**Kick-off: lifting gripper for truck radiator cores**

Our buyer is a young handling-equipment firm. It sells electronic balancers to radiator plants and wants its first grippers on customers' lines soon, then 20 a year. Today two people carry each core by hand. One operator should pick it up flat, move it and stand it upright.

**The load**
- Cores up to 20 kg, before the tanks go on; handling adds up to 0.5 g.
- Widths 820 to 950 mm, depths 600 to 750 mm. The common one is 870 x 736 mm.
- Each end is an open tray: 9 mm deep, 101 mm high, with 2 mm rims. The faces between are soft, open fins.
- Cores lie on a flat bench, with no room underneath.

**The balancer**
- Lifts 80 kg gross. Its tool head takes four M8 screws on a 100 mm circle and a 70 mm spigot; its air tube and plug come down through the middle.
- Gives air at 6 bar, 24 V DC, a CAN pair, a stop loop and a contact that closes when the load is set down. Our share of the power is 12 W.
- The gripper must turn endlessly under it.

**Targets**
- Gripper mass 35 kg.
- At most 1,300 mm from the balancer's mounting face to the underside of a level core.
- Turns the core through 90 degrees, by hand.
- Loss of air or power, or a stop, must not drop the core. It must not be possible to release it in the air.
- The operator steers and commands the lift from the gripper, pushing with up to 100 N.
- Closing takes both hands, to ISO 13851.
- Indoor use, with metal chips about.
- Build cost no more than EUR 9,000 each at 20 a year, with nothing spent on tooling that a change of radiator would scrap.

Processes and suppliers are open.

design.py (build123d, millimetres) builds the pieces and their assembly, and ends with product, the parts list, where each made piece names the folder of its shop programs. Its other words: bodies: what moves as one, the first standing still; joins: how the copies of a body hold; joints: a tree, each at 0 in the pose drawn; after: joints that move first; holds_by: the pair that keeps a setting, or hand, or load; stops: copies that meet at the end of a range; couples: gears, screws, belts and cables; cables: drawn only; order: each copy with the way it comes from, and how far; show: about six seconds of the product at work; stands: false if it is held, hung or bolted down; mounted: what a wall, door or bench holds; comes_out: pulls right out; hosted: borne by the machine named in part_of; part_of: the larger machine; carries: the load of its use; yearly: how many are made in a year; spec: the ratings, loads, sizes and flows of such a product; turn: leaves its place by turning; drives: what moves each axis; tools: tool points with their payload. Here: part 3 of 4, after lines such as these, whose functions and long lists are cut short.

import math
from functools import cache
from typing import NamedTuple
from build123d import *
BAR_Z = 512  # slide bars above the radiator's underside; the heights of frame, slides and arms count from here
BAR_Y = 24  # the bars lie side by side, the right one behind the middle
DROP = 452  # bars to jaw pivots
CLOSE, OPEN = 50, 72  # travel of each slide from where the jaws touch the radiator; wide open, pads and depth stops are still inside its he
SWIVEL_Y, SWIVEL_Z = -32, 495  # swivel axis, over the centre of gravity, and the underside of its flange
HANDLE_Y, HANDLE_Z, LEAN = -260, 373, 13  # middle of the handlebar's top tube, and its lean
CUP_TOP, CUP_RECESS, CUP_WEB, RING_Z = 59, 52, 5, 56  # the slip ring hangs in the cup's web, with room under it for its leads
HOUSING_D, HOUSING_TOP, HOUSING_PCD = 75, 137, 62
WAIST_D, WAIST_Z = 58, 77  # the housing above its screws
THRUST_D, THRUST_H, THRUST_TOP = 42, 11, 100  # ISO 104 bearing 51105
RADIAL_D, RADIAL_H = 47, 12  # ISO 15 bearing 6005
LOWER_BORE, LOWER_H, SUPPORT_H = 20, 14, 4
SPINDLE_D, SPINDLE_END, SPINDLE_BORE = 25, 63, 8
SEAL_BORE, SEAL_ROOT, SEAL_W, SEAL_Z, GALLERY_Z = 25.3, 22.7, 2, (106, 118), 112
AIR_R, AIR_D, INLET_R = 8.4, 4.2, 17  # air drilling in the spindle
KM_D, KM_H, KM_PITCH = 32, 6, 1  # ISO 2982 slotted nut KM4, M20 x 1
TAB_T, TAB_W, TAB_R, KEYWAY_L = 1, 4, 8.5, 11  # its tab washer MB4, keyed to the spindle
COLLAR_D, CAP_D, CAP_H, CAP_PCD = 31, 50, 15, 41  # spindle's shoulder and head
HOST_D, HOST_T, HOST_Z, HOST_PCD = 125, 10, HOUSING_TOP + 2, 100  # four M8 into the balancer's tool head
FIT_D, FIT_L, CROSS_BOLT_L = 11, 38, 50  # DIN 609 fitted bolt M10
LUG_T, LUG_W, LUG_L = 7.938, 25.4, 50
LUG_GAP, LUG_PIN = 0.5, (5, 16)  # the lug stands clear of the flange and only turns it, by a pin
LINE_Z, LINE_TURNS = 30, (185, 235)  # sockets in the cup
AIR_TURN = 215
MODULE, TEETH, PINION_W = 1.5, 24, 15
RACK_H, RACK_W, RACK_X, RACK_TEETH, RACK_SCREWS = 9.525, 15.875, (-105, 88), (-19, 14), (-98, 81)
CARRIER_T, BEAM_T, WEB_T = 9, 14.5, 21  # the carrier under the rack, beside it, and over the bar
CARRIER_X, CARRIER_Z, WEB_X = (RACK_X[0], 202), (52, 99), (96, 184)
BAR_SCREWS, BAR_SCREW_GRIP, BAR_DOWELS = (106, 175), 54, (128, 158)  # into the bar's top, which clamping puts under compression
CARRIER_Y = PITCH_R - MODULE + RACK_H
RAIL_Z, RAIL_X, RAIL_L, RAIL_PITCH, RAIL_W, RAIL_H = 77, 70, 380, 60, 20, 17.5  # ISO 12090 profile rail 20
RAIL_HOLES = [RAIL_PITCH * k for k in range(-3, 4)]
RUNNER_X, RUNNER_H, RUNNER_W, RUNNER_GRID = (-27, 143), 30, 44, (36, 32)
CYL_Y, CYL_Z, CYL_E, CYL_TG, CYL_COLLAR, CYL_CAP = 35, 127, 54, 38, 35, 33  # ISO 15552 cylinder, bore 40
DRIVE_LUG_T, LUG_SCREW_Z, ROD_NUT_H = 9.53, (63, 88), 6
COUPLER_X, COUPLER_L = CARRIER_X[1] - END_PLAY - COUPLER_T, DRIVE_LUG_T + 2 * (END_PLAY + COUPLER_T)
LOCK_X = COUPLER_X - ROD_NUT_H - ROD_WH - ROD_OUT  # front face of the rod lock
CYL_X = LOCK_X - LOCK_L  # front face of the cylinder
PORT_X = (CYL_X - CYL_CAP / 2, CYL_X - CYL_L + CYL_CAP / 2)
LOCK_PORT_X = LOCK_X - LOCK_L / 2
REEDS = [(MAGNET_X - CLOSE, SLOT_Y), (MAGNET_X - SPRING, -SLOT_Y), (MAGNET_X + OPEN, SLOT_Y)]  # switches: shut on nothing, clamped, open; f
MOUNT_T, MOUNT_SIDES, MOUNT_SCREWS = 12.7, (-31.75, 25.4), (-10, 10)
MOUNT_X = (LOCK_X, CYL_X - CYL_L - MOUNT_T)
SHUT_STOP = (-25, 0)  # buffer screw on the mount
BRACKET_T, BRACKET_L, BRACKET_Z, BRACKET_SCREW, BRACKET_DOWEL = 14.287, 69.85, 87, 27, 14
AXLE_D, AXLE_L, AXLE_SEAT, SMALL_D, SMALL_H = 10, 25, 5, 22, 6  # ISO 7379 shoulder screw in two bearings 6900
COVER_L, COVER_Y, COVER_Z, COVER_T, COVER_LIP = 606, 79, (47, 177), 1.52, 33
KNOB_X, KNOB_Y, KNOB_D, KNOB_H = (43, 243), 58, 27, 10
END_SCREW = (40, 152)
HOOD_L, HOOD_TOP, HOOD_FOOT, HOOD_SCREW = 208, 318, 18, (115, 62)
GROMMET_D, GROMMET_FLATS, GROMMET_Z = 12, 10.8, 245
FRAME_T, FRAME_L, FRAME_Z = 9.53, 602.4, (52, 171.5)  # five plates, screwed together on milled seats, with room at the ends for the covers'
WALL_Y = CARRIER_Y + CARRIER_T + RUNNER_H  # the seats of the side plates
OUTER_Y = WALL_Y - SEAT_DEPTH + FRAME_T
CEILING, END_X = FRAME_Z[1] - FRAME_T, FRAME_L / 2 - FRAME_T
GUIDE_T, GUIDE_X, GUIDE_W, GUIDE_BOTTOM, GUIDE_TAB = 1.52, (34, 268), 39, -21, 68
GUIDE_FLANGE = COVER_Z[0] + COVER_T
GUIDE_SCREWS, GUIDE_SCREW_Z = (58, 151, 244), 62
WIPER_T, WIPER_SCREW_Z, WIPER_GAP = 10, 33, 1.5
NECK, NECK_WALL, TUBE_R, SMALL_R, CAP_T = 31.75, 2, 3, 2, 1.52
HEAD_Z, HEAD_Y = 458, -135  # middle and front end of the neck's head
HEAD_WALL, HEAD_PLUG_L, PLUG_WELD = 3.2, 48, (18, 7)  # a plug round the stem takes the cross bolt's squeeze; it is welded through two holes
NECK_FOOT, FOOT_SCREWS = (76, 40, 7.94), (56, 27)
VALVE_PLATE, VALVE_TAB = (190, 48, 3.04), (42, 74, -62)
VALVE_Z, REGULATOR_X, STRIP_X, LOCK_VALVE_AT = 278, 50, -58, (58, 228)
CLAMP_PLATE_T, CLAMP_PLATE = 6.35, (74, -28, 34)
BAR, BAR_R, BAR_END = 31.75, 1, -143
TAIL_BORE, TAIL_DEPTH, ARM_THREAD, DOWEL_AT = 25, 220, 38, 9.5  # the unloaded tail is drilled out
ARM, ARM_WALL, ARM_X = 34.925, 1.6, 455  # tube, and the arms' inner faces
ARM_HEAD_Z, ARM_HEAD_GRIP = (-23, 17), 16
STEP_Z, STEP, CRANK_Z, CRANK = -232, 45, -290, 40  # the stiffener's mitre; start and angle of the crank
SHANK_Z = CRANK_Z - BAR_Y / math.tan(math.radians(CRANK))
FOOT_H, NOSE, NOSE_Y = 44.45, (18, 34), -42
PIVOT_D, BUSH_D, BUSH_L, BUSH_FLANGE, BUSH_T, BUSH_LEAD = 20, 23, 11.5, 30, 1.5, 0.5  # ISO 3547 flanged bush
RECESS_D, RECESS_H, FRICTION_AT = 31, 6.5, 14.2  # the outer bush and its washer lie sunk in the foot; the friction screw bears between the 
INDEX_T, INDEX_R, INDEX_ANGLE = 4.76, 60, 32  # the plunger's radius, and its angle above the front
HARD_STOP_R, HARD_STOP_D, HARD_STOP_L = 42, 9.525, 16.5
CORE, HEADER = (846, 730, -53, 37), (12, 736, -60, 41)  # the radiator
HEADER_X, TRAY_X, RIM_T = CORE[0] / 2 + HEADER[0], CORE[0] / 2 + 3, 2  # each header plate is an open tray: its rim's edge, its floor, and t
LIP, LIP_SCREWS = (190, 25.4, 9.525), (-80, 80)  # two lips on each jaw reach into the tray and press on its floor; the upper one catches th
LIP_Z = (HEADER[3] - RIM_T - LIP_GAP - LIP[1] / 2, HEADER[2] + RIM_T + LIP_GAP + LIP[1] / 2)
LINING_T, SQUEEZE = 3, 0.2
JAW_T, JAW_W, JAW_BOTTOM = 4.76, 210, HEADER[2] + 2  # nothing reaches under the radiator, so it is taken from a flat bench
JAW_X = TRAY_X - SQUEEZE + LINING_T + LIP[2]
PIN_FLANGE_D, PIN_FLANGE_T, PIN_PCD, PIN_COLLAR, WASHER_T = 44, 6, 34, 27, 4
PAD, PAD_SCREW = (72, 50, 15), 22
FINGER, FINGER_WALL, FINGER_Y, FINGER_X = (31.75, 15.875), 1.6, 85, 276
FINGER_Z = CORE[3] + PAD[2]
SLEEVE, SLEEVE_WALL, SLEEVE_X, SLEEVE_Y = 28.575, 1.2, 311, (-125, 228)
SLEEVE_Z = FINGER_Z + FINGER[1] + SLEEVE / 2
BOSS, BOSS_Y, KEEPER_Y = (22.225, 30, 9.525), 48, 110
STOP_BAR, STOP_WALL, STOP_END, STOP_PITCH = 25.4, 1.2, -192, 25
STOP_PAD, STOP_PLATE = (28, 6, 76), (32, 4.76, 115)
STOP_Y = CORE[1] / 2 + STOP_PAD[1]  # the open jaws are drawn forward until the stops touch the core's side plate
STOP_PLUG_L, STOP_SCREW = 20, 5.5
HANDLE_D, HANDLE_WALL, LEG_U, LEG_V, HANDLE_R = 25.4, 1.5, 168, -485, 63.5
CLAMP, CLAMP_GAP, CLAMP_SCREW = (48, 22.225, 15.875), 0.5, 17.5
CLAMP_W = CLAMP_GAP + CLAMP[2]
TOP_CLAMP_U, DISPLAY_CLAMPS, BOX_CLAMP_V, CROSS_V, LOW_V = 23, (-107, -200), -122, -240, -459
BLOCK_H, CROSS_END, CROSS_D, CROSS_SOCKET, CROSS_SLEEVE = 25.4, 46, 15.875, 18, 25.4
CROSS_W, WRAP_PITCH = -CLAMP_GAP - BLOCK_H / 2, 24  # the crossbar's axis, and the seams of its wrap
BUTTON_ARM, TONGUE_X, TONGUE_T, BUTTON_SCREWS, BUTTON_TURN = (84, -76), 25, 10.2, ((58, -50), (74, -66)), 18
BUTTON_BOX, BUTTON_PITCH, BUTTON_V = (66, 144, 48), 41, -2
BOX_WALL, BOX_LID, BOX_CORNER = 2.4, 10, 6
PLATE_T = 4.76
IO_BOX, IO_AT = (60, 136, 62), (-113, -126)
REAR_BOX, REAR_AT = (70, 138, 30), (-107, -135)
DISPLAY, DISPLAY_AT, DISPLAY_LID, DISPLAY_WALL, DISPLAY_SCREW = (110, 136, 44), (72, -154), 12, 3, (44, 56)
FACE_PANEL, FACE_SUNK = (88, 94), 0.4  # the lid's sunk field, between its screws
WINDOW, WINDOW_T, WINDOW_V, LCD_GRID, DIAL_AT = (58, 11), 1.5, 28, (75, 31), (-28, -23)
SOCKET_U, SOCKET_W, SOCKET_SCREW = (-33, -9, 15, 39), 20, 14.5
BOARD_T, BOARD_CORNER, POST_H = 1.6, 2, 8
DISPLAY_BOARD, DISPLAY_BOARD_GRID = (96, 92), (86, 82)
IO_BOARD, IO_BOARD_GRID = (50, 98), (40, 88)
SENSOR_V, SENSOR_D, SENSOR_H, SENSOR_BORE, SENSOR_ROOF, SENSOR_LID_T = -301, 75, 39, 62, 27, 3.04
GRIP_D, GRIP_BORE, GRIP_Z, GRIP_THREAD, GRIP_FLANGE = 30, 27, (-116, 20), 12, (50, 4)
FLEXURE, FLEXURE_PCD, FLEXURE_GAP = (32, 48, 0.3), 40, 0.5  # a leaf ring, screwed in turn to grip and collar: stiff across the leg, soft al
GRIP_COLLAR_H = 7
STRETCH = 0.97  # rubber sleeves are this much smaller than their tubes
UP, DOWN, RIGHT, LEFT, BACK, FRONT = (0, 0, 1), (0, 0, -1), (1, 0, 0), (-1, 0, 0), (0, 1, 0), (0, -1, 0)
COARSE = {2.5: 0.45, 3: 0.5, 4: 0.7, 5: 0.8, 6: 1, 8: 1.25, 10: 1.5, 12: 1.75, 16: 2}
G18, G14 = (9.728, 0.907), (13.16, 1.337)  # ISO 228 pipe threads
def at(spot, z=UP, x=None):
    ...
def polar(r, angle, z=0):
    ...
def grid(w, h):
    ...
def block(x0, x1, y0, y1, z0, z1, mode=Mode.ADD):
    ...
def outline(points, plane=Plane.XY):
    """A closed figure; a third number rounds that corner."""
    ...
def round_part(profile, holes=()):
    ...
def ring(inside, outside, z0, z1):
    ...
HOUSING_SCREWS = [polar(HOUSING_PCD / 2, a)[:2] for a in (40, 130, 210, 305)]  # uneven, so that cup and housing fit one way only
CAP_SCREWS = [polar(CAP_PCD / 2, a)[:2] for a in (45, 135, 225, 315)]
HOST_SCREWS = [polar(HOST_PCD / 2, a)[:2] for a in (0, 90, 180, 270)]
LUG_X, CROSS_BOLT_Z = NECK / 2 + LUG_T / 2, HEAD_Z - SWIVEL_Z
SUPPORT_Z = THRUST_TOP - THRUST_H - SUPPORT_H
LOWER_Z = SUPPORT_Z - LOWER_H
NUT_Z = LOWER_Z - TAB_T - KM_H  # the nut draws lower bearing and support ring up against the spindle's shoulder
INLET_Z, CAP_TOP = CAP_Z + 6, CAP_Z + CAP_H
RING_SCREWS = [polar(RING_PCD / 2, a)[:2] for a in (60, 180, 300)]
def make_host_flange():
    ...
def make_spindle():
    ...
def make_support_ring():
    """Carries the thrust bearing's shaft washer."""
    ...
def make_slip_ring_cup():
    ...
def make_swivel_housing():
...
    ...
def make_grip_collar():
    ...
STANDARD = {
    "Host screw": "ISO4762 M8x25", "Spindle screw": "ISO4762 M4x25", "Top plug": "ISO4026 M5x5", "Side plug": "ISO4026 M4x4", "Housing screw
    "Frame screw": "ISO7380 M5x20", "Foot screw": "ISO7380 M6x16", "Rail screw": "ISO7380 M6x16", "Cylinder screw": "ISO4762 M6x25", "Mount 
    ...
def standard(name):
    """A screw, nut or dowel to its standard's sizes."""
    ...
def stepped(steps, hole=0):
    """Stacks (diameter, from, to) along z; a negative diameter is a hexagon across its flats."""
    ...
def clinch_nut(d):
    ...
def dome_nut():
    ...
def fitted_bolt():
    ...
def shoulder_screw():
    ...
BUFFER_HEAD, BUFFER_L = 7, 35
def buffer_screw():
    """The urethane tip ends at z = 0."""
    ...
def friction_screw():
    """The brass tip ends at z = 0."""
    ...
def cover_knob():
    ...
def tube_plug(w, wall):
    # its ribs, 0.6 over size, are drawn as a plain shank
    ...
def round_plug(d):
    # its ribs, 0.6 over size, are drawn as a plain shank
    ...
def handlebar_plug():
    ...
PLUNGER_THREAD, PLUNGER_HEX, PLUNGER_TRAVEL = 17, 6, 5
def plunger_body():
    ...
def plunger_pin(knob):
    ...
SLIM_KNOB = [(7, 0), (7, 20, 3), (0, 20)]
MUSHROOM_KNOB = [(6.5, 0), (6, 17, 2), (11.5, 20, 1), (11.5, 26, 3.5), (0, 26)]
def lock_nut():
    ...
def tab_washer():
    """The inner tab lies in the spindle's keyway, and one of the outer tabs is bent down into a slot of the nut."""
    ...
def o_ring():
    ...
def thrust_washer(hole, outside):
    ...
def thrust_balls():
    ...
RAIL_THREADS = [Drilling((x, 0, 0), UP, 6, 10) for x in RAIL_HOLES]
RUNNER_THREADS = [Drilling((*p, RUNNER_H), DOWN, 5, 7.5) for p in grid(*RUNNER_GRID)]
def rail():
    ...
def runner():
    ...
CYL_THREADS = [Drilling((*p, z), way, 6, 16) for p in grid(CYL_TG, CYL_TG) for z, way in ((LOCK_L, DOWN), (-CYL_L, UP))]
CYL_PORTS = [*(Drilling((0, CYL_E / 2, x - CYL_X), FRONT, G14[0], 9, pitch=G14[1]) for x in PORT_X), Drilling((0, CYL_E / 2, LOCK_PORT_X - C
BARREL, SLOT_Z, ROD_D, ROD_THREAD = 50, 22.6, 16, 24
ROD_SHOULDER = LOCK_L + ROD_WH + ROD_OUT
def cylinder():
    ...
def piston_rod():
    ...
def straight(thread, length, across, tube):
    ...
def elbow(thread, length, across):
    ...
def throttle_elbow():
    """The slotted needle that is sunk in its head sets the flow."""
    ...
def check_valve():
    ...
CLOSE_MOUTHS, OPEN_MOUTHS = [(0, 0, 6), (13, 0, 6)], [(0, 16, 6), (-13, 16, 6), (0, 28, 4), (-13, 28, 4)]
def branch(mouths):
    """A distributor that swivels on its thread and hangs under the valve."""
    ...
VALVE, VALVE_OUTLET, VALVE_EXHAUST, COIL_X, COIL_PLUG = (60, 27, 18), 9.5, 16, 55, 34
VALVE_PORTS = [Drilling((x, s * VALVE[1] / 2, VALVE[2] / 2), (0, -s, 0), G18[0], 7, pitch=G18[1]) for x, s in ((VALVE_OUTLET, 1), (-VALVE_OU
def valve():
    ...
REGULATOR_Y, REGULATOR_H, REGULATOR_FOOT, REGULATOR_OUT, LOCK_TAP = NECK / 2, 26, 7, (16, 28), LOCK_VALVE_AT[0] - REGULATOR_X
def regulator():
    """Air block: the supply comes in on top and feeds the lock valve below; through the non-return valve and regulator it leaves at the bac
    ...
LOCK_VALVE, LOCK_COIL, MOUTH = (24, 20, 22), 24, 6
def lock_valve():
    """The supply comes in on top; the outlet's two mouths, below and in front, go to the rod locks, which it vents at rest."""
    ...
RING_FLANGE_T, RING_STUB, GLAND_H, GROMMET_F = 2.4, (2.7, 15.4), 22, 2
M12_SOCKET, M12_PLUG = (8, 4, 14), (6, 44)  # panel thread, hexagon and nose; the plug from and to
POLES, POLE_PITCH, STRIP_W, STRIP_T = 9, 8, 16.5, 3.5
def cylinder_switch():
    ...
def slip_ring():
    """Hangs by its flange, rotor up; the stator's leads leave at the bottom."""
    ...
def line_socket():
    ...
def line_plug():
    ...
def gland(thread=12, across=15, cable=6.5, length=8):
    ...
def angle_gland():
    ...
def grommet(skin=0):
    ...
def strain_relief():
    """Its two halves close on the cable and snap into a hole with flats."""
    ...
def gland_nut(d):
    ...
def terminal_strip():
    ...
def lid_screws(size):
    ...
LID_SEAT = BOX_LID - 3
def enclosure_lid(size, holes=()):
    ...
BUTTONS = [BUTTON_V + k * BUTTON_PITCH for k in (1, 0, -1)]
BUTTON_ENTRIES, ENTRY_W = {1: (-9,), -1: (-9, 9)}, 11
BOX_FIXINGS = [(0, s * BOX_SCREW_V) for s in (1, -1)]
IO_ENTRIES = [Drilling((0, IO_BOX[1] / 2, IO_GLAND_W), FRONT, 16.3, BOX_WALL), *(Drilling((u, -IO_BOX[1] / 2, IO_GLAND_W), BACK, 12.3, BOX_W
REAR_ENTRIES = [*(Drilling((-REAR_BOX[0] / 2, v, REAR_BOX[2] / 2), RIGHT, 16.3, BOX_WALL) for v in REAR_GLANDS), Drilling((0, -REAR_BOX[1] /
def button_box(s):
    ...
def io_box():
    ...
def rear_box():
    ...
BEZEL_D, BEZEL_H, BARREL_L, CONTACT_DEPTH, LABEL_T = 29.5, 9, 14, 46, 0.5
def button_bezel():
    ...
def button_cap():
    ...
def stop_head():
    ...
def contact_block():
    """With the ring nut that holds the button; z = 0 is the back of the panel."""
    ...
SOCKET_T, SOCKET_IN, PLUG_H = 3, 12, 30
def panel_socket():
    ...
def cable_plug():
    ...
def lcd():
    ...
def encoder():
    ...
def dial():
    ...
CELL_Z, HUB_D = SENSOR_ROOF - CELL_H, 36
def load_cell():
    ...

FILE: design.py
def rubber_grip():
    foot = GRIP_Z[0] + GRIP_FLANGE[1] + 1.5  # clear of the screws' tips
    ribs = [p for z in range(GRIP_Z[0] + 14, -12, 8) for p in ((16.2, z), (16.8, z + 1.5), (16.8, z + 4.5), (16.2, z + 6))]
    return round_part([(STRETCH * GRIP_D / 2, -1), (STRETCH * GRIP_D / 2, foot), (24, foot), (24, foot + 1.5, 1), (16.2, foot + 4), *ribs, (16.2, -1)])


def crossbar_sleeve():
    # the wrap's spiral seam is drawn as rings
    end, r = CROSS_GAP / 2 - 0.5, CROSS_SLEEVE / 2
    seams = [p for k in range(-4, 5) for p in ((r, k * WRAP_PITCH - 1), (r - 1, k * WRAP_PITCH), (r, k * WRAP_PITCH + 1))]
    return round_part([(STRETCH * CROSS_D / 2, end), (STRETCH * CROSS_D / 2, -end), (r, -end), *seams, (r, end)])


TIE_BUNDLE = 16


def cable_tie():
    """Through the clamp plate's eye and round the lines that lie on the plate's edge."""
    low, high, half = 2.2, CLAMP_PLATE[2] - TIE_V + TIE_BUNDLE, CLAMP_PLATE_T / 2
    with BuildPart() as tie:
        for grow, mode in ((1.2, Mode.ADD), (0, Mode.SUBTRACT)):
            side = [(low - grow, half + grow), (high - TIE_BUNDLE - 2, half + grow), (high - TIE_BUNDLE + 1, 8 + grow), (high + grow, 8 + grow, 4 + grow)]
            extrude(outline([(p[0], -p[1], *p[2:]) for p in side] + side[::-1], Plane.YZ), 2.4, both=True, mode=mode)
    return tie.part


def radiator():
    """A truck radiator core before its tanks are crimped on."""
    (w, d, low, high), (t, depth, bottom, top) = CORE, HEADER
    with BuildPart() as core:
        block(-w / 2, w / 2, -d / 2, d / 2, low, high)
        with Locations(*[(0, y, z) for y in range(-345, 346, 15) for z in (low, high)]):  # the fins lie lower than the tubes
            Box(w, 10, 3, mode=Mode.SUBTRACT)
        with Locations(*[(0, s * d / 2, (low + high) / 2) for s in (1, -1)]):  # the side plates are channels
            Box(w - 20, 8, high - low - 6, mode=Mode.SUBTRACT)
        for s in (1, -1):
            block(s * w / 2, s * HEADER_X, -depth / 2, depth / 2, bottom, top)
            block(s * TRAY_X, s * HEADER_X, RIM_T - depth / 2, depth / 2 - RIM_T, bottom + RIM_T, top - RIM_T, Mode.SUBTRACT)
            with Locations(*[(s * HEADER_X, 0, z) for z in range(bottom + 14, top - 8, 19)]):
                Box(10, depth, 8, mode=Mode.SUBTRACT)
            with Locations(*[(s * HEADER_X, y, (bottom + top) / 2) for y in range(-345, 346, 30)]):
                Box(10, 10, top - bottom, mode=Mode.SUBTRACT)
    return core.part


# ---------------------------------------------------------------- places
FRAME = Pos(0, 0, BAR_Z)
SIDES = [FRAME, FRAME * Rot(0, 0, 180)]  # right, left
HANDS = (1, -1)
SWIVEL = Pos(0, SWIVEL_Y, BAR_Z + SWIVEL_Z)
LINE_SOCKETS = [SWIVEL * at(polar(HOUSING_D / 2, a, LINE_Z), polar(1, a)) for a in LINE_TURNS]
PIVOT = Pos(0, 0, BAR_Z - DROP)
JAWS = [PIVOT, PIVOT * Rot(0, 0, 180)]
FACING = (0, -math.cos(math.radians(LEAN)), math.sin(math.radians(LEAN)))
HANDLE = at((0, HANDLE_Y, BAR_Z + HANDLE_Z), FACING)
TURNED_OVER = Rot(0, 180, 0)
POST_X = ARM_X + ARM / 2
CRANK_WAY = (0, -math.sin(math.radians(CRANK)), -math.cos(math.radians(CRANK)))
BEARING_Z = [SPACER_Z - SMALL_H, SPACER_Z - 2 * SMALL_H]
PLATE_Y = NECK / 2 + VALVE_PLATE[2]
VALVE_Y, VALVE_LOW, VALVE_HIGH = PLATE_Y + VALVE[2] / 2, VALVE_Z - VALVE[1] / 2, VALVE_Z + VALVE[1] / 2
PORT_Z = CYL_Z + CYL_E / 2

SHUT_AT = CARRIER_X[1] - CLOSE
SHUT_BUFFER = (CYL_Y + SHUT_STOP[0], CYL_Z + SHUT_STOP[1])
BOSS_TOP = SLEEVE_Z + SLEEVE / 2 + BOSS[2]
TILT_PLUNGER_X = JAW_X + JAW_T + 0.7 + PLUNGER_THREAD  # each plunger is set by its nut, so that the drawn pin clears by this much
STOP_PLUNGER_Z = SLEEVE_Z + SLEEVE / 2 - SLEEVE_WALL + 0.3 + PLUNGER_THREAD
STOP_PLATE_Z = SLEEVE_Z + STOP_PLATE_TOP - STOP_PLATE[2] / 2
PLATE_W = -CLAMP_W - PLATE_T
TOP_CLAMPS = [HANDLE * Pos(s * TOP_CLAMP_U, 0) * Rot(0, 0, 90) for s in HANDS]
PLATE_CLAMPS = [HANDLE * Pos(*p) for p in (*((LEG_U, v) for v in DISPLAY_CLAMPS), (-LEG_U, BOX_CLAMP_V))]
BLOCKS = [HANDLE * Pos(s * LEG_U, v) * Rot(0, 0, 90 + 90 * s) for v in (CROSS_V, LOW_V) for s in HANDS]
BUTTON_BOXES = [HANDLE * seat for seat in BUTTON_SEATS]
BUTTON_PLACES = [box * Pos(0, v, BUTTON_BOX[2] + BOX_LID) for box in BUTTON_BOXES for v in BUTTONS]
STOP_BUTTON = BUTTON_PLACES[3] * Pos(0, 0, LABEL_T)
IO = HANDLE * Pos(*IO_AT, -CLAMP_W)
REAR = HANDLE * Pos(*REAR_AT, PLATE_W) * TURNED_OVER
PANEL = HANDLE * Pos(*DISPLAY_AT, -CLAMP_W)
PANEL_LID = PANEL * Pos(0, 0, DISPLAY[2])
SOCKETS = [PANEL * at((u, DISPLAY[1] / 2, SOCKET_W), BACK) for u in SOCKET_U]
DIAL = PANEL_LID * Pos(*DIAL_AT, DISPLAY_LID - DISPLAY_WALL)
SENSOR = HANDLE * at((LEG_U, SENSOR_V, 0), BACK)
LIDDED = [*((box, BUTTON_BOX) for box in BUTTON_BOXES), (IO, IO_BOX), (REAR, REAR_BOX)]
HOOD_ENTRIES = [at((-HOOD_L / 2, 0, GROMMET_Z), LEFT, BACK), Pos(REGULATOR_X, 0, HOOD_TOP)]


def across(x, y=0, z=0):
    """Stands a piece on the plane at x, its own x along y and its own y upright."""
    return at((x, y, z), RIGHT, BACK)


def beside(s, x, t):
    """As across, for a piece t thick that faces the front on the right (1) and on the left (-1)."""
    return PIVOT * across(x if s > 0 else -x - t)


def into(hole):
    """Seats a fitting on a hole's mouth."""
    return at(hole.at, tuple(-Vector(hole.along)))


def behind(hole):
    """Seats a nut on a hole's far end."""
    return at(Vector(hole.at) + Vector(hole.along) * hole.depth, hole.along, RIGHT if hole.along[1] else BACK)


if __name__ == "__main__":
    assembly = Compound(children=[
        # swivel
        SWIVEL * Pos(0, 0, HOST_Z) * make_host_flange(),  # Host flange
        *[SWIVEL * at((*p, HOST_Z), DOWN) * standard("Host screw") for p in HOST_SCREWS],  # Host screw
        SWIVEL * make_spindle(),  # Spindle
        *[SWIVEL * Pos(*p, CAP_TOP) * standard("Spindle screw") for p in CAP_SCREWS],  # Spindle screw
        SWIVEL * Pos(AIR_R, 0, CAP_TOP - 0.2) * standard("Top plug"),  # Top plug
        SWIVEL * at((CAP_D / 2 - 0.2, 0, INLET_Z), RIGHT) * standard("Side plug"),  # Side plug
        SWIVEL * Pos(INLET_R, 0, CAP_TOP) * Rot(0, 0, 30) * straight(6, 5, 12, 6),  # Air inlet
        SWIVEL * Pos(0, 0, CAP_TOP) * Rot(0, 0, 30) * stepped([(10, -4, 0), (-14, 0, 3), (12, 3, 13)]),  # Host socket
        *[SWIVEL * Pos(0, 0, z) * o_ring() for z in SEAL_Z],  # Swivel seal
        SWIVEL * Pos(0, 0, HOUSING_TOP - RADIAL_H) * ring(SPINDLE_D, 32, 0, RADIAL_H),  # Radial bearing inner ring
        SWIVEL * Pos(0, 0, HOUSING_TOP - RADIAL_H) * ring(32.6, RADIAL_D, 0, RADIAL_H),  # Radial bearing outer ring
        SWIVEL * at((0, 0, THRUST_TOP), DOWN) * thrust_washer(SPINDLE_D + 1, THRUST_D),  # Thrust housing washer
        SWIVEL * Pos(0, 0, THRUST_TOP - THRUST_H / 2) * thrust_balls(),  # Thrust balls
        SWIVEL * Pos(0, 0, THRUST_TOP - THRUST_H) * thrust_washer(SPINDLE_D, THRUST_D - 0.2),  # Thrust shaft washer
        SWIVEL * Pos(0, 0, SUPPORT_Z) * make_support_ring(),  # Support ring
        SWIVEL * Pos(0, 0, LOWER_Z) * ring(LOWER_BORE, 28.6, 0, LOWER_H),  # Lower bearing inner ring
        SWIVEL * Pos(0, 0, LOWER_Z) * ring(29.2, RADIAL_D, 0, LOWER_H),  # Lower bearing outer ring
        SWIVEL * Pos(0, 0, LOWER_Z - TAB_T) * tab_washer(),  # Tab washer
        SWIVEL * Pos(0, 0, NUT_Z) * lock_nut(),  # Spindle nut
        SWIVEL * make_swivel_housing(),  # Swivel housing
        SWIVEL * make_slip_ring_cup(),  # Slip ring cup
        *[place * line_socket() for place in LINE_SOCKETS],  # Line socket
        *[place * line_plug() for place in LINE_SOCKETS],  # Line plug
        SWIVEL * at(polar(WAIST_D / 2, AIR_TURN, GALLERY_Z), polar(1, AIR_TURN)) * straight(G18[0], 6, 13, 6),  # Air outlet
        SWIVEL * make_swivel_flange(),  # Swivel flange
        *[SWIVEL * at((*p, 0), DOWN) * standard("Housing screw") for p in HOUSING_SCREWS],  # Housing screw
        SWIVEL * make_stem(),  # Stem
        SWIVEL * Pos(LUG_X, 0, -LUG_GAP - LUG_L) * make_torque_lug(),  # Torque lug
        SWIVEL * Pos(LUG_X, 0, -LUG_GAP - LUG_PIN[1] / 2) * standard("Lug pin"),  # Lug pin
        SWIVEL * Pos(0, 0, RING_Z) * slip_ring(),  # Slip ring case
        SWIVEL * Pos(0, 0, RING_Z) * stepped([(6, RING_FLANGE_T - 12, RING_STUB[0]), (SPINDLE_BORE + 0.3, *RING_STUB)]),  # Slip ring rotor
        *[SWIVEL * Pos(*p, RING_Z + RING_FLANGE_T) * standard("Slip ring screw") for p in RING_SCREWS],  # Slip ring screw
        SWIVEL * at((-NECK / 2, 0, CROSS_BOLT_Z), LEFT) * fitted_bolt(),  # Cross bolt
        SWIVEL * at((NECK / 2 + LUG_T, 0, CROSS_BOLT_Z), RIGHT) * dome_nut(),  # Dome nut
        # frame
        FRAME * Pos(0, 0, CEILING) * make_top_plate(),  # Top plate
        *[side * at((0, OUTER_Y, 0), FRONT) * make_side_plate() for side in SIDES],  # Side plate
        *[side * across(END_X) * make_end_plate() for side in SIDES],  # End plate
        *[side * at((x, OUTER_Y, z), BACK) * standard("Frame screw") for side in SIDES for x, z in FRAME_SCREWS],  # Frame screw
        FRAME * Pos(0, 0, FRAME_Z[1]) * make_neck_foot(),  # Neck foot
        *[FRAME * at((*p, CEILING), DOWN) * standard("Foot screw") for p in grid(*FOOT_SCREWS)],  # Foot screw
        FRAME * Pos(0, 0, NECK_Z) * make_neck(),  # Neck
        FRAME * at((0, PLATE_Y, VALVE_Z), FRONT) * make_valve_plate(),  # Valve plate
        FRAME * at((0, HEAD_Y, HEAD_Z), BACK) * make_neck_head(),  # Neck head
        FRAME * at((0, SWIVEL_Y - HEAD_PLUG_L / 2, HEAD_Z), BACK) * make_head_plug(),  # Head plug
        *[FRAME * at((0, y, HEAD_Z), way) * make_head_cap() for y, way in ((HEAD_Y, FRONT), (NECK / 2, BACK))],  # Head cap
        FRAME * at((0, -NECK / 2, BOOM_Z), FRONT, UP) * make_boom(),  # Boom
        HANDLE * Pos(0, 0, -BOOM_W) * make_clamp_plate(),  # Clamp plate
        # slide drive
        *[side * across(CYL_X, CYL_Y, CYL_Z) * cylinder() for side in SIDES],  # Cylinder
        *[side * across(CYL_X, CYL_Y, CYL_Z) * piston_rod() for side in SIDES],  # Piston rod
        *[side * across(x, CYL_Y, CYL_Z) * make_cylinder_mount() for side in SIDES for x in MOUNT_X],  # Cylinder mount
        *[side * at((x, CYL_Y + y, CYL_Z + z), way) * standard("Cylinder screw") for side in SIDES for x, way in ((MOUNT_X[0] + MOUNT_T, RIGHT), (MOUNT_X[1], LEFT)) for y, z in grid(CYL_TG, CYL_TG)],  # Cylinder screw
        *[side * Pos(x + MOUNT_T / 2, CYL_Y + y, FRAME_Z[1]) * standard("Mount screw") for side in SIDES for x in MOUNT_X for y in MOUNT_SCREWS],  # Mount screw
        *[side * across(COUPLER_X - ROD_NUT_H, CYL_Y, CYL_Z) * standard("Rod nut") for side in SIDES],  # Rod nut
        *[side * across(COUPLER_X, CYL_Y, CYL_Z) * make_rod_coupler() for side in SIDES],  # Rod coupler
        *[side * across(SHUT_AT, *SHUT_BUFFER) * buffer_screw() for side in SIDES],  # Shut buffer
        *[side * across(LOCK_X + MOUNT_T, *SHUT_BUFFER) * standard("Buffer nut") for side in SIDES],  # Buffer nut
        *[FRAME * Pos(x, CYL_Y + y, CYL_Z + SLOT_Z) * cylinder_switch() for x, y in REEDS],  # Cylinder switch
        *[side * Pos(PORT_X[1], CYL_Y, PORT_Z) * elbow(G14[0], 7, 16) for side in SIDES],  # Cylinder elbow
        *[side * Pos(PORT_X[0], CYL_Y, PORT_Z) * check_valve() for side in SIDES],  # Check valve
        *[side * Pos(LOCK_PORT_X, CYL_Y, PORT_Z) * straight(G18[0], 6, 13, 4) for side in SIDES],  # Lock fitting
        FRAME * Pos(0, 0, BRACKET_Z) * make_pinion_bracket(),  # Pinion bracket
        *[side * Pos(BRACKET_DOWEL, 0, CEILING - 6) * standard("Bracket dowel") for side in SIDES],  # Bracket dowel
        *[side * Pos(BRACKET_SCREW, 0, NECK_Z) * standard("Bracket screw") for side in SIDES],  # Bracket screw
        FRAME * Pos(0, 0, RAIL_Z - PINION_W / 2) * make_pinion(),  # Pinion
        *[FRAME * Pos(0, 0, z) * ring(AXLE_D, 13.8, 0, SMALL_H) for z in BEARING_Z],  # Pinion bearing inner ring
        *[FRAME * Pos(0, 0, z) * ring(14.4, SMALL_D, 0, SMALL_H) for z in BEARING_Z],  # Pinion bearing outer ring
        *[FRAME * Pos(0, 0, z) * make_pinion_spacer() for z in (SPACER_Z, BEARING_Z[1] - SPACER[2])],  # Pinion spacer
        FRAME * at((0, 0, BRACKET_Z + AXLE_SEAT), DOWN) * shoulder_screw(),  # Pinion axle
        *[side * at((RAIL_X, WALL_Y, RAIL_Z), FRONT) * rail() for side in SIDES],  # Rail
        *[side * at((RAIL_X + x, OUTER_Y, RAIL_Z), BACK) * standard("Rail screw") for side in SIDES for x in RAIL_HOLES],  # Rail screw
        *[side * at((x, WALL_Y, RAIL_Z), FRONT) * runner() for side in SIDES for x in RUNNER_X],  # Runner
        *[side * at((x, CARRIER_Y + CARRIER_T - HEAD_SEAT, z), FRONT) * standard("Runner screw") for side in SIDES for x, z in RUNNER_SCREWS],  # Runner screw
        *[side * at((0, CARRIER_Y + CARRIER_T, 0), FRONT) * make_carrier() for side in SIDES],  # Carrier
        *[side * across(CARRIER_X[1]) * make_drive_lug() for side in SIDES],  # Drive lug
        *[side * across(CARRIER_X[1] + DRIVE_LUG_T, BAR_Y, z) * standard("Lug screw") for side in SIDES for z in LUG_SCREW_Z],  # Lug screw
        *[side * Pos(0, 0, RAIL_Z) * make_rack() for side in SIDES],  # Rack
        *[side * at((x, CARRIER_Y + CARRIER_T, RAIL_Z), BACK) * standard("Rack screw") for side in SIDES for x in RACK_SCREWS],  # Rack screw
        *[side * across(BAR_END, BAR_Y) * make_slide_bar() for side in SIDES],  # Slide bar
        *[side * Pos(x, BAR_Y, BAR / 2 - 8) * standard("Bar dowel") for side in SIDES for x in BAR_DOWELS],  # Bar dowel
        *[side * Pos(x, BAR_Y, BAR / 2 + BAR_SCREW_GRIP) * standard("Bar screw") for side in SIDES for x in BAR_SCREWS],  # Bar screw
        *[side * at((BAR_END, BAR_Y, 0), LEFT) * round_plug(TAIL_BORE) for side in SIDES],  # Bar end cap
        # valves
        FRAME * at((0, PLATE_Y, VALVE_Z), BACK) * valve(),  # Valve
        *[FRAME * at((x, PLATE_Y + VALVE[2], z), BACK) * standard("Valve screw") for x, z in VALVE_SCREWS],  # Valve screw
        FRAME * Pos(0, VALVE_Y, VALVE_HIGH) * throttle_elbow(),  # Valve elbow
        *[FRAME * Pos(s * VALVE_EXHAUST, VALVE_Y, VALVE_HIGH) * stepped([(G18[0], -6, 0), (-13, 0, 4), (10, 4, 7)]) for s in HANDS],  # Exhaust throttle
        FRAME * at((VALVE_OUTLET, VALVE_Y, VALVE_LOW), DOWN) * branch(CLOSE_MOUTHS),  # Closing branch
        FRAME * at((-VALVE_OUTLET, VALVE_Y, VALVE_LOW), DOWN) * branch(OPEN_MOUTHS),  # Opening branch
        FRAME * at((REGULATOR_X, NECK / 2, VALVE_Z), FRONT) * regulator(),  # Regulator
        *[FRAME * at((x, NECK / 2 - REGULATOR_FOOT, z), FRONT) * standard("Regulator screw") for x, z in REGULATOR_SCREWS],  # Regulator screw
        FRAME * at((LOCK_VALVE_AT[0], NECK / 2, LOCK_VALVE_AT[1]), FRONT) * lock_valve(),  # Lock valve
        *[FRAME * at((x, NECK / 2 - LOCK_VALVE[2], z), FRONT) * standard("Lock valve screw") for x, z in LOCK_VALVE_SCREWS],  # Lock valve screw
        FRAME * at((STRIP_X, NECK / 2, VALVE_Z), FRONT) * terminal_strip(),  # Terminal strip
        *[FRAME * at((STRIP_X + x, NECK / 2 - STRIP_T, VALVE_Z), FRONT) * standard("Strip screw") for x in STRIP_SCREWS],  # Strip screw
        # guides and covers
        *[side * make_outer_guide() for side in SIDES],  # Outer guide
        *[side * make_inner_guide() for side in SIDES],  # Inner guide
        *[side * at((x, s * (OUTER_Y + GUIDE_T), GUIDE_SCREW_Z), (0, s, 0)) * standard("Guide screw") for side in SIDES for s in HANDS for x in GUIDE_SCREWS],  # Guide screw
        *[side * Pos(x, s * KNOB_Y, GUIDE_FLANGE + GUIDE_T) * clinch_nut(5) for side in SIDES for s in HANDS for x in KNOB_X],  # Guide nut
        *[side * across(x, WIPER_Y) * make_wiper() for side in SIDES for x in WIPER_X],  # Wiper
        *[side * at((x + WIPER_T / 2, BAR_Y - GUIDE_W / 2, WIPER_SCREW_Z), FRONT) * standard("Wiper screw") for side in SIDES for x in WIPER_X],  # Wiper screw
        *[side * make_cover() for side in SIDES],  # Cover
        *[side * at((s * COVER_L / 2, *END_SCREW), (s, 0, 0)) * standard("Cover screw") for side in SIDES for s in HANDS],  # Cover screw
        *[side * at((s * HOOD_SCREW[0], HOOD_SCREW[1], COVER_Z[1] - COVER_T), DOWN) * clinch_nut(4) for side in SIDES for s in HANDS],  # Cover nut
        *[side * at((x, s * KNOB_Y, COVER_Z[0]), DOWN) * cover_knob() for side in SIDES for s in HANDS for x in KNOB_X],  # Cover knob
        *[side * make_hood() for side in SIDES],  # Hood
        *[side * Pos(s * HOOD_SCREW[0], HOOD_SCREW[1], COVER_Z[1] + COVER_T) * standard("Hood screw") for side in SIDES for s in HANDS],  # Hood screw
        FRAME * HOOD_ENTRIES[0] * strain_relief(),  # Hood bushing
        FRAME * HOOD_ENTRIES[1] * grommet(),  # Hood grommet
        *[SIDES[1] * place * grommet(1) for place in HOOD_ENTRIES],  # Blind grommet
        # arms
        *[side * across(ARM_X, BAR_Y) * make_arm_head() for side in SIDES],  # Arm head
        *[side * across(ARM_X + ARM_HEAD_GRIP, BAR_Y) * standard("Arm screw") for side in SIDES],  # Arm screw
        *[side * across(ARM_X - 6, BAR_Y + s * DOWEL_AT, s * DOWEL_AT) * standard("Arm dowel") for side in SIDES for s in HANDS],  # Arm dowel
        *[side * at((POST_X, BAR_Y, ARM_HEAD_Z[0]), DOWN, BACK) * make_arm_post() for side in SIDES],  # Arm post
        *[side * at((POST_X + ARM, BAR_Y, ARM_HEAD_Z[0]), DOWN) * make_arm_stiffener() for side in SIDES],  # Arm stiffener
        *[side * at((POST_X + ARM, BAR_Y, STEP_Z), (1, 0, -1), (1, 0, 1)) * make_stiffener_cap() for side in SIDES],  # Stiffener cap
        *[side * at((POST_X, BAR_Y, CRANK_Z), CRANK_WAY, (0, -CRANK_WAY[2], CRANK_WAY[1])) * make_arm_crank() for side in SIDES],  # Arm crank
        *[side * at((POST_X, 0, SHANK_Z), DOWN, BACK) * make_arm_shank() for side in SIDES],  # Arm shank
        *[PIVOT * at((s * ARM_X, 0, 0), (s, 0, 0), BACK) * make_arm_foot() for s in HANDS],  # Arm foot
        *[beside(s, ARM_X - INDEX_T, INDEX_T) * make_index_plate() for s in HANDS],  # Index plate
        *[jaw * at((x, 0, 0), way) * stepped([(BUSH_D, BUSH_T - BUSH_L, 0), (BUSH_FLANGE, 0, BUSH_T)], PIVOT_D + 0.02) for jaw in JAWS for x, way in ((ARM_X, LEFT), (ARM_X + ARM - RECESS_H, RIGHT))],  # Pivot bush
        *[PIVOT * at((s * (ARM_X + FRICTION_AT), 0.02 - PIVOT_D / 2, 0), FRONT) * friction_screw() for s in HANDS],  # Friction screw
        *[PIVOT * at((s * (ARM_X + FRICTION_AT), NOSE_Y, 0), FRONT) * standard("Friction nut") for s in HANDS],  # Friction nut
        *[PIVOT * at((s * TILT_PLUNGER_X, *INDEX_AT), (s, 0, 0)) * plunger_body() for s in HANDS],  # Tilt plunger
        *[PIVOT * at((s * TILT_PLUNGER_X, *INDEX_AT), (s, 0, 0)) * plunger_pin(SLIM_KNOB) for s in HANDS],  # Tilt plunger pin
        # jaws
        *[jaw * across(JAW_X) * make_jaw_plate() for jaw in JAWS],  # Jaw plate
        *[jaw * across(JAW_X + JAW_T) * make_pivot_pin() for jaw in JAWS],  # Pivot pin
        *[jaw * at((JAW_X, *p), LEFT) * standard("Pivot screw") for jaw in JAWS for p in PIN_SCREWS],  # Pivot screw
        *[jaw * across(JAW_X + JAW_T + PIN_END) * make_pivot_washer() for jaw in JAWS],  # Pivot washer
        *[jaw * across(JAW_X + JAW_T + PIN_END + WASHER_T) * standard("Washer screw") for jaw in JAWS],  # Washer screw
        *[jaw * across(JAW_X, 0, -HARD_STOP_R) * make_hard_stop_pin() for jaw in JAWS],  # Hard stop pin
        *[jaw * at((JAW_X, s * FINGER_Y, FINGER_Z + FINGER[1] / 2), LEFT, BACK) * make_finger() for jaw in JAWS for s in HANDS],  # Finger
        *[jaw * at((FINGER_X, s * FINGER_Y, FINGER_Z + FINGER[1] / 2), LEFT, BACK) * make_finger_cap() for jaw in JAWS for s in HANDS],  # Finger cap
        *[jaw * Pos(SLEEVE_X, s * FINGER_Y, CORE[3]) * make_pad() for jaw in JAWS for s in HANDS],  # Pad
        *[jaw * Pos(SLEEVE_X + x, y, FINGER_Z) * make_pad_spacer() for jaw in JAWS for x, y in grid(2 * PAD_SCREW, 2 * FINGER_Y)],  # Pad spacer
        *[jaw * at((SLEEVE_X + x, y, CORE[3] + 1), DOWN) * standard("Pad screw") for jaw in JAWS for x, y in grid(2 * PAD_SCREW, 2 * FINGER_Y)],  # Pad screw
        *[jaw * Pos(SLEEVE_X + x, y, FINGER_Z + FINGER[1]) * standard("Pad nut") for jaw in JAWS for x, y in grid(2 * PAD_SCREW, 2 * FINGER_Y)],  # Pad nut
        *[jaw * across(JAW_X - LIP[2], 0, z) * make_lip() for jaw in JAWS for z in LIP_Z],  # Lip
        *[jaw * across(JAW_X - LIP[2] - LINING_T, 0, z) * make_jaw_lining() for jaw in JAWS for z in LIP_Z],  # Jaw lining
        *[jaw * across(JAW_X + JAW_T, y, z) * standard("Lip screw") for jaw in JAWS for z in LIP_Z for y in LIP_SCREWS],  # Lip screw
        *[PIVOT * at((s * SLEEVE_X, SLEEVE_Y[0], SLEEVE_Z), BACK, LEFT) * make_jaw_tube() for s in HANDS],  # Jaw tube
        *[PIVOT * Pos(s * SLEEVE_X, BOSS_Y, BOSS_TOP - BOSS[2]) * make_plunger_boss() for s in HANDS],  # Plunger boss
        *[PIVOT * Pos(s * SLEEVE_X, BOSS_Y, STOP_PLUNGER_Z) * plunger_body() for s in HANDS],  # Stop plunger
        *[PIVOT * Pos(s * SLEEVE_X, BOSS_Y, STOP_PLUNGER_Z) * plunger_pin(MUSHROOM_KNOB) for s in HANDS],  # Stop plunger pin
        *[PIVOT * place * standard("Plunger nut") for s in HANDS for place in (at((s * ARM_X, *INDEX_AT), (s, 0, 0)), Pos(s * SLEEVE_X, BOSS_Y, BOSS_TOP))],  # Plunger nut
        *[PIVOT * across(s * SLEEVE_X, KEEPER_Y, SLEEVE_Z) * ring(2.4, 4, -15, 15) for s in HANDS],  # Keeper pin
        *[PIVOT * at((s * SLEEVE_X, STOP_END, SLEEVE_Z), BACK, LEFT) * make_stop_bar() for s in HANDS],  # Stop bar
        *[PIVOT * at((s * SLEEVE_X, STOP_END, SLEEVE_Z), FRONT) * tube_plug(STOP_BAR, STOP_WALL) for s in HANDS],  # Stop bar cap
        *[PIVOT * at((s * SLEEVE_X, STOP_Y - STOP_PLUG_L, SLEEVE_Z), BACK, LEFT) * make_stop_plug() for s in HANDS],  # Stop plug
        *[PIVOT * at((s * SLEEVE_X, STOP_Y, STOP_PLATE_Z), BACK, LEFT) * make_stop_plate() for s in HANDS],  # Stop plate
        *[PIVOT * at((s * SLEEVE_X, STOP_Y, STOP_PLATE_Z + (STOP_PAD[2] - STOP_PLATE[2]) / 2 + 3), FRONT) * make_stop_pad() for s in HANDS],  # Stop pad
        *[PIVOT * at((s * SLEEVE_X, STOP_Y + STOP_PLATE[1], SLEEVE_Z + z), BACK) * standard("Stop screw") for s in HANDS for z in (STOP_SCREW, -STOP_SCREW)],  # Stop screw
        PIVOT * radiator(),  # Radiator
        # handlebar
        HANDLE * make_handlebar(),  # Handlebar
        *[HANDLE * at((s * LEG_U, LEG_V, 0), FRONT) * handlebar_plug() for s in HANDS],  # Handlebar plug
        *[place * make_clamp_half() for place in (*TOP_CLAMPS, *PLATE_CLAMPS, *BLOCKS, *(clamp * TURNED_OVER for clamp in TOP_CLAMPS + PLATE_CLAMPS))],  # Clamp half
        *[clamp * Pos(s * CLAMP_SCREW, 0, CLAMP_W) * standard("Top clamp screw") for clamp in TOP_CLAMPS for s in HANDS],  # Top clamp screw

        *[clamp * Pos(s * CLAMP_SCREW, 0, CLAMP_W) * standard("Plate clamp screw") for clamp in PLATE_CLAMPS for s in HANDS],  # Plate clamp screw
        *[clamp * at((s * CLAMP_SCREW, 0, PLATE_W), DOWN) * Rot(0, 0, 30) * standard("Plate clamp nut") for clamp in PLATE_CLAMPS for s in HANDS],  # Plate clamp nut
        *[clamp * Pos(s * CLAMP_SCREW, 0, CLAMP_W) * standard("Block clamp screw") for clamp in BLOCKS for s in HANDS],  # Block clamp screw
        *[clamp * make_crossbar_end() for clamp in BLOCKS[:2]],  # Crossbar end
        *[clamp * at((CROSS_END - 9, 0, CROSS_W - CROSS_D / 2 - 5), DOWN) * standard("Crossbar screw") for clamp in BLOCKS[:2]],  # Crossbar screw
        HANDLE * across(-CROSS_L / 2, CROSS_V, CROSS_W) * make_crossbar(),  # Crossbar
        HANDLE * across(0, CROSS_V, CROSS_W) * crossbar_sleeve(),  # Crossbar sleeve
        HANDLE * Pos(0, TIE_V, CLAMP_PLATE_T / 2 - BOOM_W) * cable_tie(),  # Cable tie
        # button boxes
        BLOCKS[2] * make_right_button_arm(),  # Right button arm
        BLOCKS[3] * make_left_button_arm(),  # Left button arm
        BUTTON_BOXES[0] * button_box(1),  # Right button box
        BUTTON_BOXES[1] * button_box(-1),  # Left button box
        *[HANDLE * at((s * (LEG_U - x), LOW_V + CLAMP[1] / 2 - TONGUE_T, w), FRONT) * standard("Button box screw") for s in HANDS for x, w in BUTTON_SCREWS],  # Button box screw
        *[box * at((0, BOX_WALL + (PLATE_T * (1 + s) - BUTTON_BOX[1]) / 2, BUTTON_BOX[2] / 2), (0, -s, 0), (s, 0, 0)) * make_box_backing() for box, s in zip(BUTTON_BOXES, HANDS)],  # Box backing
        *[box * at((u, BUTTON_BOX[1] / 2, ENTRY_W), BACK) * strain_relief() for box, s in zip(BUTTON_BOXES, HANDS) for u in BUTTON_ENTRIES[s]],  # Box bushing
        *[box * Pos(0, 0, BUTTON_BOX[2]) * enclosure_lid(BUTTON_BOX, BUTTONS) for box in BUTTON_BOXES],  # Button box lid
        *[place * button_bezel() for place in BUTTON_PLACES[:3]],  # Bright bezel
        *[place * button_bezel() for place in BUTTON_PLACES[4:]],  # Black bezel
        BUTTON_PLACES[0] * button_cap(),  # Blue button
        BUTTON_PLACES[1] * button_cap(),  # White button
        BUTTON_PLACES[2] * button_cap(),  # Red button
        *[place * button_cap() for place in BUTTON_PLACES[4:]],  # Black button
        BUTTON_PLACES[3] * ring(22.3, 44, 0, LABEL_T),  # Stop ring
        STOP_BUTTON * button_bezel(),  # Stop collar
        STOP_BUTTON * stop_head(),  # Stop head
        *[place * Pos(0, 0, -BOX_WALL) * contact_block() for place in BUTTON_PLACES[:3] + BUTTON_PLACES[4:]],  # Contact block
        BUTTON_PLACES[3] * Pos(0, 0, -BOX_WALL) * contact_block(),  # Stop contacts
        *[box * Pos(*p, size[2] + LID_SEAT) * standard("Box lid screw") for box, size in LIDDED for p in lid_screws(size)],  # Box lid screw
        # input and output box, and the terminal box behind it
        HANDLE * Pos(0, 0, PLATE_W) * make_box_plate(),  # Box plate
        IO * io_box(),  # IO box
        IO * Pos(0, 0, IO_BOX[2]) * enclosure_lid(IO_BOX),  # IO box lid
        IO * Pos(0, 0, BOX_WALL + POST_H) * make_io_board(),  # IO board
        IO * at(IO_ENTRIES[0].at, BACK) * angle_gland(),  # Angle gland
        *[place * gland() for place in (*(IO * into(h) for h in IO_ENTRIES[1:]), REAR * into(REAR_ENTRIES[2]))],  # Box gland
        REAR * rear_box(),  # Terminal box
        REAR * Pos(0, 0, REAR_BOX[2]) * enclosure_lid(REAR_BOX),  # Terminal box lid
        REAR * into(REAR_ENTRIES[0]) * gland(16, 19, 6.5),  # Side gland
        REAR * into(REAR_ENTRIES[1]) * round_part([(0, -8), (8, -8), (8, 0), (13, 0), (13, 4), (9, 14, 6), (0, 14)]),  # Vent plug
        *[box * behind(h) * gland_nut(12) for box, holes in ((IO, IO_ENTRIES[1:]), (REAR, REAR_ENTRIES[2:])) for h in holes],  # M12 gland nut
        *[box * behind(h) * gland_nut(16) for box, holes in ((IO, IO_ENTRIES[:1]), (REAR, REAR_ENTRIES[:2])) for h in holes],  # M16 gland nut
        *[IO * Pos(*p, BOX_WALL) * standard("Box screw") for p in BOX_FIXINGS],  # Box screw
        *[IO * at((*p, -PLATE_T - BOX_WALL), DOWN) * standard("Box nut") for p in BOX_FIXINGS],  # Box nut
        # display box
        HANDLE * Pos(0, 0, PLATE_W) * make_display_plate(),  # Display plate
        PANEL * make_display_box(),  # Display box
        *[PANEL * place * ring(4, 5, -6, 0) for p in grid(2 * DISPLAY_SCREW[0], 2 * DISPLAY_SCREW[1]) for place in (at((*p, 0), DOWN), Pos(*p, DISPLAY[2]))],  # Display insert
        *[PANEL * at((*p, -PLATE_T), DOWN) * standard("Display screw") for p in grid(2 * DISPLAY_SCREW[0], 2 * DISPLAY_SCREW[1])],  # Display screw
        PANEL * Pos(0, 0, DISPLAY_WALL + POST_H) * make_display_board(),  # Display board
        *[box * Pos(*p, wall + POST_H + BOARD_T) * standard("Board screw") for box, wall, screws in ((PANEL, DISPLAY_WALL, DISPLAY_BOARD_GRID), (IO, BOX_WALL, IO_BOARD_GRID)) for p in grid(*screws)],  # Board screw
        *[place * panel_socket() for place in SOCKETS],  # Panel socket
        *[place * Pos(0, s * SOCKET_SCREW, SOCKET_T) * standard("Socket screw") for place in SOCKETS for s in HANDS],  # Socket screw
        *[place * cable_plug() for place in SOCKETS],  # Cable plug
        *[place * Pos(0, 0, PLUG_H) * gland(16, 19, 6.5, 7) for place in SOCKETS[:3]],  # Plug gland
        SOCKETS[3] * Pos(0, 0, PLUG_H) * stepped([(16, -7, 0), (-19, 0, 4), (17, 4, 12)], 10),  # Conduit fitting
        PANEL_LID * make_display_lid(),  # Display lid
        *[PANEL_LID * Pos(*p, DISPLAY_LID - 3.5) * standard("Display lid screw") for p in grid(2 * DISPLAY_SCREW[0], 2 * DISPLAY_SCREW[1])],  # Display lid screw
        PANEL_LID * Pos(0, WINDOW_V, DISPLAY_LID - DISPLAY_WALL) * make_window(),  # Window
        PANEL_LID * Pos(0, WINDOW_V, 1) * lcd(),  # LCD
        *[PANEL_LID * at((u, WINDOW_V + v, 1 - BOARD_T), DOWN) * standard("LCD screw") for u, v in grid(*LCD_GRID)],  # LCD screw
        DIAL * encoder(),  # Encoder
        DIAL * stepped([(6, 0, 18.5)]),  # Encoder shaft
        DIAL * Pos(0, 0, DISPLAY_WALL - FACE_SUNK) * stepped([(-10, 0, 2)], 7),  # Encoder nut
        DIAL * Pos(0, 0, DISPLAY_WALL + 0.5) * dial(),  # Dial
        # sensing grip
        SENSOR * make_sensor_head(),  # Sensor head
        *[SENSOR * at(polar(HANDLE_D / 2 + 25, a, SENSOR_SET), polar(1, a)) * standard("Sensor set screw") for a in SENSOR_SET_TURNS],  # Sensor set screw
        SENSOR * into(SENSOR_HOLES[-1]) * gland(cable=10, length=6),  # Sensor gland
        SENSOR * load_cell(),  # Load cell
        *[SENSOR * at((*p, CELL_Z), DOWN) * standard("Cell screw") for p in CELL_SCREWS],  # Cell screw
        SENSOR * make_sensor_lid(),  # Sensor lid
        *[SENSOR * at((*p, 0), DOWN) * standard("Sensor lid screw") for p in LID_SCREWS],  # Sensor lid screw
        SENSOR * Pos(*EYE_AT) * stepped([(-7, -2, 0), (5, 0, 9)]),  # Hand sensor
        SENSOR * make_grip_tube(),  # Grip tube
        SENSOR * rubber_grip(),  # Grip
        SENSOR * Pos(0, 0, FLEXURE_Z) * make_grip_flexure(),  # Grip flexure
        *[SENSOR * Pos(*p, z - FLEXURE_GAP) * ring(3.2, 7, 0, FLEXURE_GAP) for spots, z in zip(FLEXURE_SCREWS, (GRIP_Z[0], FLEXURE_Z)) for p in spots],  # Flexure washer
        *[SENSOR * at((*p, z), way) * standard("Flexure screw") for spots, z, way in zip(FLEXURE_SCREWS, (FLEXURE_Z, FLEXURE_Z + FLEXURE[2]), (DOWN, UP)) for p in spots],  # Flexure screw
        SENSOR * Pos(0, 0, GRIP_COLLAR_Z) * make_grip_collar(),  # Grip collar
        *[SENSOR * at(polar(HANDLE_D / 2 + 10, a, GRIP_COLLAR_Z + GRIP_COLLAR_H / 2), polar(1, a)) * standard("Collar set screw") for a in COLLAR_SET_TURNS],  # Collar set screw
    ])


# ---------------------------------------------------------------- what each piece is
GREEN, BLACK, STEEL, ALLOY, SHEET_ALLOY = "#8cc060 paint", "blackened steel", "mild steel S235", "aluminium 6061-T6", "aluminium 5052-H32"
MADE = {
    ("structural steel S355", GREEN): ["Neck foot", "Neck", "Boom", "Neck head", "Head plug", "Arm post", "Arm stiffener", "Arm crank", "Arm shank"],
    (STEEL, GREEN): ["Valve plate", "Head cap", "Clamp plate", "Arm head", "Stiffener cap", "Arm foot", "Index plate", "Jaw plate", "Hard stop pin", "Finger", "Finger cap", "Jaw tube", "Plunger boss", "Stop plate"],
    (STEEL, BLACK): ["Drive lug", "Stop bar", "Stop plug", "Pinion spacer", "Pivot washer", "Support ring"],
    (STEEL, "nickel"): ["Torque lug"],
    ("steel C45", BLACK): ["Pinion", "Rack", "Pivot pin", "Rod coupler"],
    ("steel C45", "nickel"): ["Spindle", "Stem"],
    (SHEET_ALLOY, GREEN): ["Cover", "Hood", "Outer guide", "Inner guide"],
    (ALLOY, GREEN): ["Clamp half", "Crossbar end", "Right button arm", "Left button arm", "Lip", "Box plate", "Display plate"],
    (ALLOY, "aluminium"): ["Host flange", "Swivel housing", "Slip ring cup", "Swivel flange", "Top plate", "Side plate", "End plate", "Carrier", "Cylinder mount", "Pinion bracket", "Crossbar", "Pad spacer", "Box backing"],
    ("aluminium 7075-T6", "#16162e anodised"): ["Slide bar"],
    (ALLOY, "#16162e paint"): ["Sensor head", "Sensor lid", "Grip tube", "Grip collar"],
    ("stainless spring steel 301", "stainless steel"): ["Grip flexure"],
    ("stainless steel 304", "polished stainless steel"): ["Handlebar"],
    ("acetal (POM)", "white plastic"): ["Pad"],
    ("acetal (POM)", "black plastic"): ["Wiper"],
    ("rubber NBR", "black rubber"): ["Jaw lining"],
    ("rubber NBR", "#12708a rubber"): ["Stop pad"],
    ("PA12", "#e4e6ee paint"): ["Display box", "Display lid"],
    ("acrylic", "clear"): ["Window"],
    ("FR4", "green"): ["Display board", "IO board"]}


def unit(name, material, finish, grams, *threads, **more):
    return {"bought": name, "material": material, "finish": finish, "grams": grams, **({"threads": list(threads)} if threads else {}), **more}


def thread(male, d, pitch, z0, z1):
    return {"male": male, "d": d, "pitch": pitch, "from": [0, 0, z0], "to": [0, 0, z1]}


def tapped(holes):
    return [{"male": False, "d": h.d, "pitch": h.pitch or COARSE[h.d], "from": list(h.at), "to": list(Vector(h.at) + Vector(h.along) * h.depth)} for h in holes]


def fitting(name, grams, d, pitch, length):
    return unit(name, "brass", "nickel", grams, thread(True, d, pitch, 0, -length))


CYLINDER = "ISO 15552 air cylinder 40 x 125 with spring-applied rod lock, magnetic piston, 633 N pull at 6 bar"
RAIL = "profile rail and carriages 20, standard, 380 long, tapped from below, 17.8 kN"
THRUST, SLIP_RING = "single-direction thrust bearing ISO 104 51105, 18.2 kN", "capsule slip ring 22 mm, 12 ways, 2 A, with rubber drive sleeve"
PLUNGER = "index plunger M10x1, pin 5, travel 5, with rest position, %s knob"
BUTTON, STOP = "short push button for a 22 mm hole, momentary, 1 NO, 24 V 2 A", "latching red mushroom emergency stop for a 22 mm hole, head 30, 2 NC, 24 V 2 A"
ENCODER, BOX = "rotary encoder 11 mm, 20 detents, shaft 18, push switch", "enclosure %d x %d x %d, entries cut to order"
BARREL_THREAD, RING_NUT = thread(True, 22, 1.5, -1, -BARREL_L), thread(False, 22, 1.5, 0, -12)
# The plugs in the spindle are set in thread sealant, and every screw in metal that has no lock nut in thread locker; neither is drawn
BOUGHT = {
    **{name: {"bought": code, "finish": "zinc steel"} for name, code in STANDARD.items()},
    "Plunger nut": {"bought": STANDARD["Plunger nut"], "finish": BLACK}, "Dome nut": {"bought": "DIN1587 M10"}, "Guide nut": {"bought": "CLINCH M5"}, "Cover nut": {"bought": "CLINCH M4"}, "Display insert": {"bought": "INSERT M4x6"}, "Swivel seal": {"bought": "ORING 22.5x1.5"},
    "Radial bearing inner ring": {"bought": "BEARING 6005"}, "Radial bearing outer ring": {"bought": "BEARING 6005"},
    "Lower bearing inner ring": {"bought": "BEARING 6204"}, "Lower bearing outer ring": {"bought": "BEARING 6204"}, "Flexure washer": {"bought": "ISO7089 M3"},
    "Pinion bearing inner ring": {"bought": "BEARING 6900"}, "Pinion bearing outer ring": {"bought": "BEARING 6900"},
    **{name: unit(THRUST, "bearing steel 100Cr6", "ground steel", grams) for name, grams in (("Thrust housing washer", 22), ("Thrust balls", 15), ("Thrust shaft washer", 23))},
    "Spindle nut": unit("slotted shaft nut KM4, M20 x 1, ISO 2982", "steel", "zinc steel", 19, thread(False, LOWER_BORE, KM_PITCH, 0, KM_H)), "Tab washer": unit("tab washer MB4 for a 20 mm shaft, ISO 2982", "steel", "zinc steel", 4),
    "Cross bolt": unit("hexagon fitted bolt DIN 609 M10 x 50, shank 11 k6, 8.8", "steel 8.8", "zinc steel", 46, thread(True, 10, 1.5, -FIT_L, -CROSS_BOLT_L)),
    "Line socket": unit("panel socket M12 A, 5 pins, 60 V, 4 A, keyed, panel thread M16 x 1.5", "brass", "nickel", 14, thread(True, 16, 1.5, 0, -M12_SOCKET[0]), thread(True, 12, 1, M12_SOCKET[1] + 1, M12_SOCKET[2])),
    "Line plug": unit("moulded cable plug M12 A, 5 pins, 60 V, 4 A, keyed", "TPU with a brass nut", "black plastic", 12, thread(False, 12, 1, M12_PLUG[0], M12_SOCKET[2])),
    "Slip ring case": unit(SLIP_RING, "pa66", "black plastic", 22), "Slip ring rotor": unit(SLIP_RING, "rubber", "black rubber", 4),  # a rubber sleeve on a steel stub
    "Host socket": fitting("panel socket M12 A, 12 crimp pins, 30 V, 2 A, panel thread M10 x 0.75", 12, 10, 0.75, 4),
    "Air inlet": fitting("push-in fitting M6, 6 mm tube, 10 bar", 11, 6, 1, 5), "Air outlet": fitting("push-in fitting R1/8 with sealant coat, 6 mm tube, 10 bar", 14, *G18, 6),
    "Lock fitting": fitting("push-in fitting G1/8, 4 mm tube, 10 bar", 12, *G18, 6), "Valve elbow": fitting("push-in throttle elbow G1/8, meter-in, 0 to 185 l/min, 6 mm tube, swivelling, 10 bar", 22, *G18, 6),
    "Cylinder elbow": fitting("push-in elbow G1/4, 6 mm tube, swivelling, 10 bar", 20, *G14, 7), "Check valve": fitting("pilot-operated check valve G1/4, 6 mm tube, 4 mm pilot", 45, *G14, 7),
    "Closing branch": fitting("push-in distributor G1/8, two 6 mm tubes, swivelling", 18, *G18, 6), "Opening branch": fitting("push-in distributor G1/8, two 6 mm and two 4 mm tubes, swivelling", 26, *G18, 6),
    "Exhaust throttle": fitting("exhaust throttle with silencer G1/8", 8, *G18, 6),
    "Valve": unit("pneumatic solenoid valve 5/3, exhaust centre, G1/8, 24 V DC, two coils of 2.5 W, without manual override", "aluminium", "aluminium", 200, *tapped(VALVE_PORTS)),
    "Lock valve": unit("pneumatic solenoid valve 3/2, normally closed, 4 mm push-in ports, 24 V DC, 2 W, without manual override", "aluminium", "aluminium", 60),
    "Regulator": unit("miniature air regulator 1 to 8 bar with non-return valve and pressure switch 24 V", "aluminium", "dark grey plastic", 130),
    "Cylinder": unit(CYLINDER, "aluminium", "anodised aluminium", 1250, *tapped(CYL_THREADS + CYL_PORTS)),
    "Piston rod": unit(CYLINDER, "chromed steel C45", "chrome", 500, thread(True, 12, 1.25, ROD_SHOULDER, ROD_SHOULDER + ROD_THREAD)),
    "Cylinder switch": unit("reed cylinder switch for a 4 mm slot, two wires, to 30 V, 100 mA", "pa66", "black plastic", 1.5),
    "Rail": unit(RAIL, "bearing steel", "ground steel", 840, *tapped(RAIL_THREADS)), "Runner": unit(RAIL, "bearing steel", "ground steel", 300, *tapped(RUNNER_THREADS)),
    "Pinion axle": unit("shoulder screw 10 x 25, M8, ISO 7379, 12.9", "alloy steel 12.9", BLACK, 30, thread(True, 8, 1.25, -2.8, -13)),
    "Shut buffer": unit("stop bolt M6 x 35 with urethane tip", "steel", "zinc steel", 8, thread(True, 6, 1, -BUFFER_HEAD, -BUFFER_HEAD - BUFFER_L)),
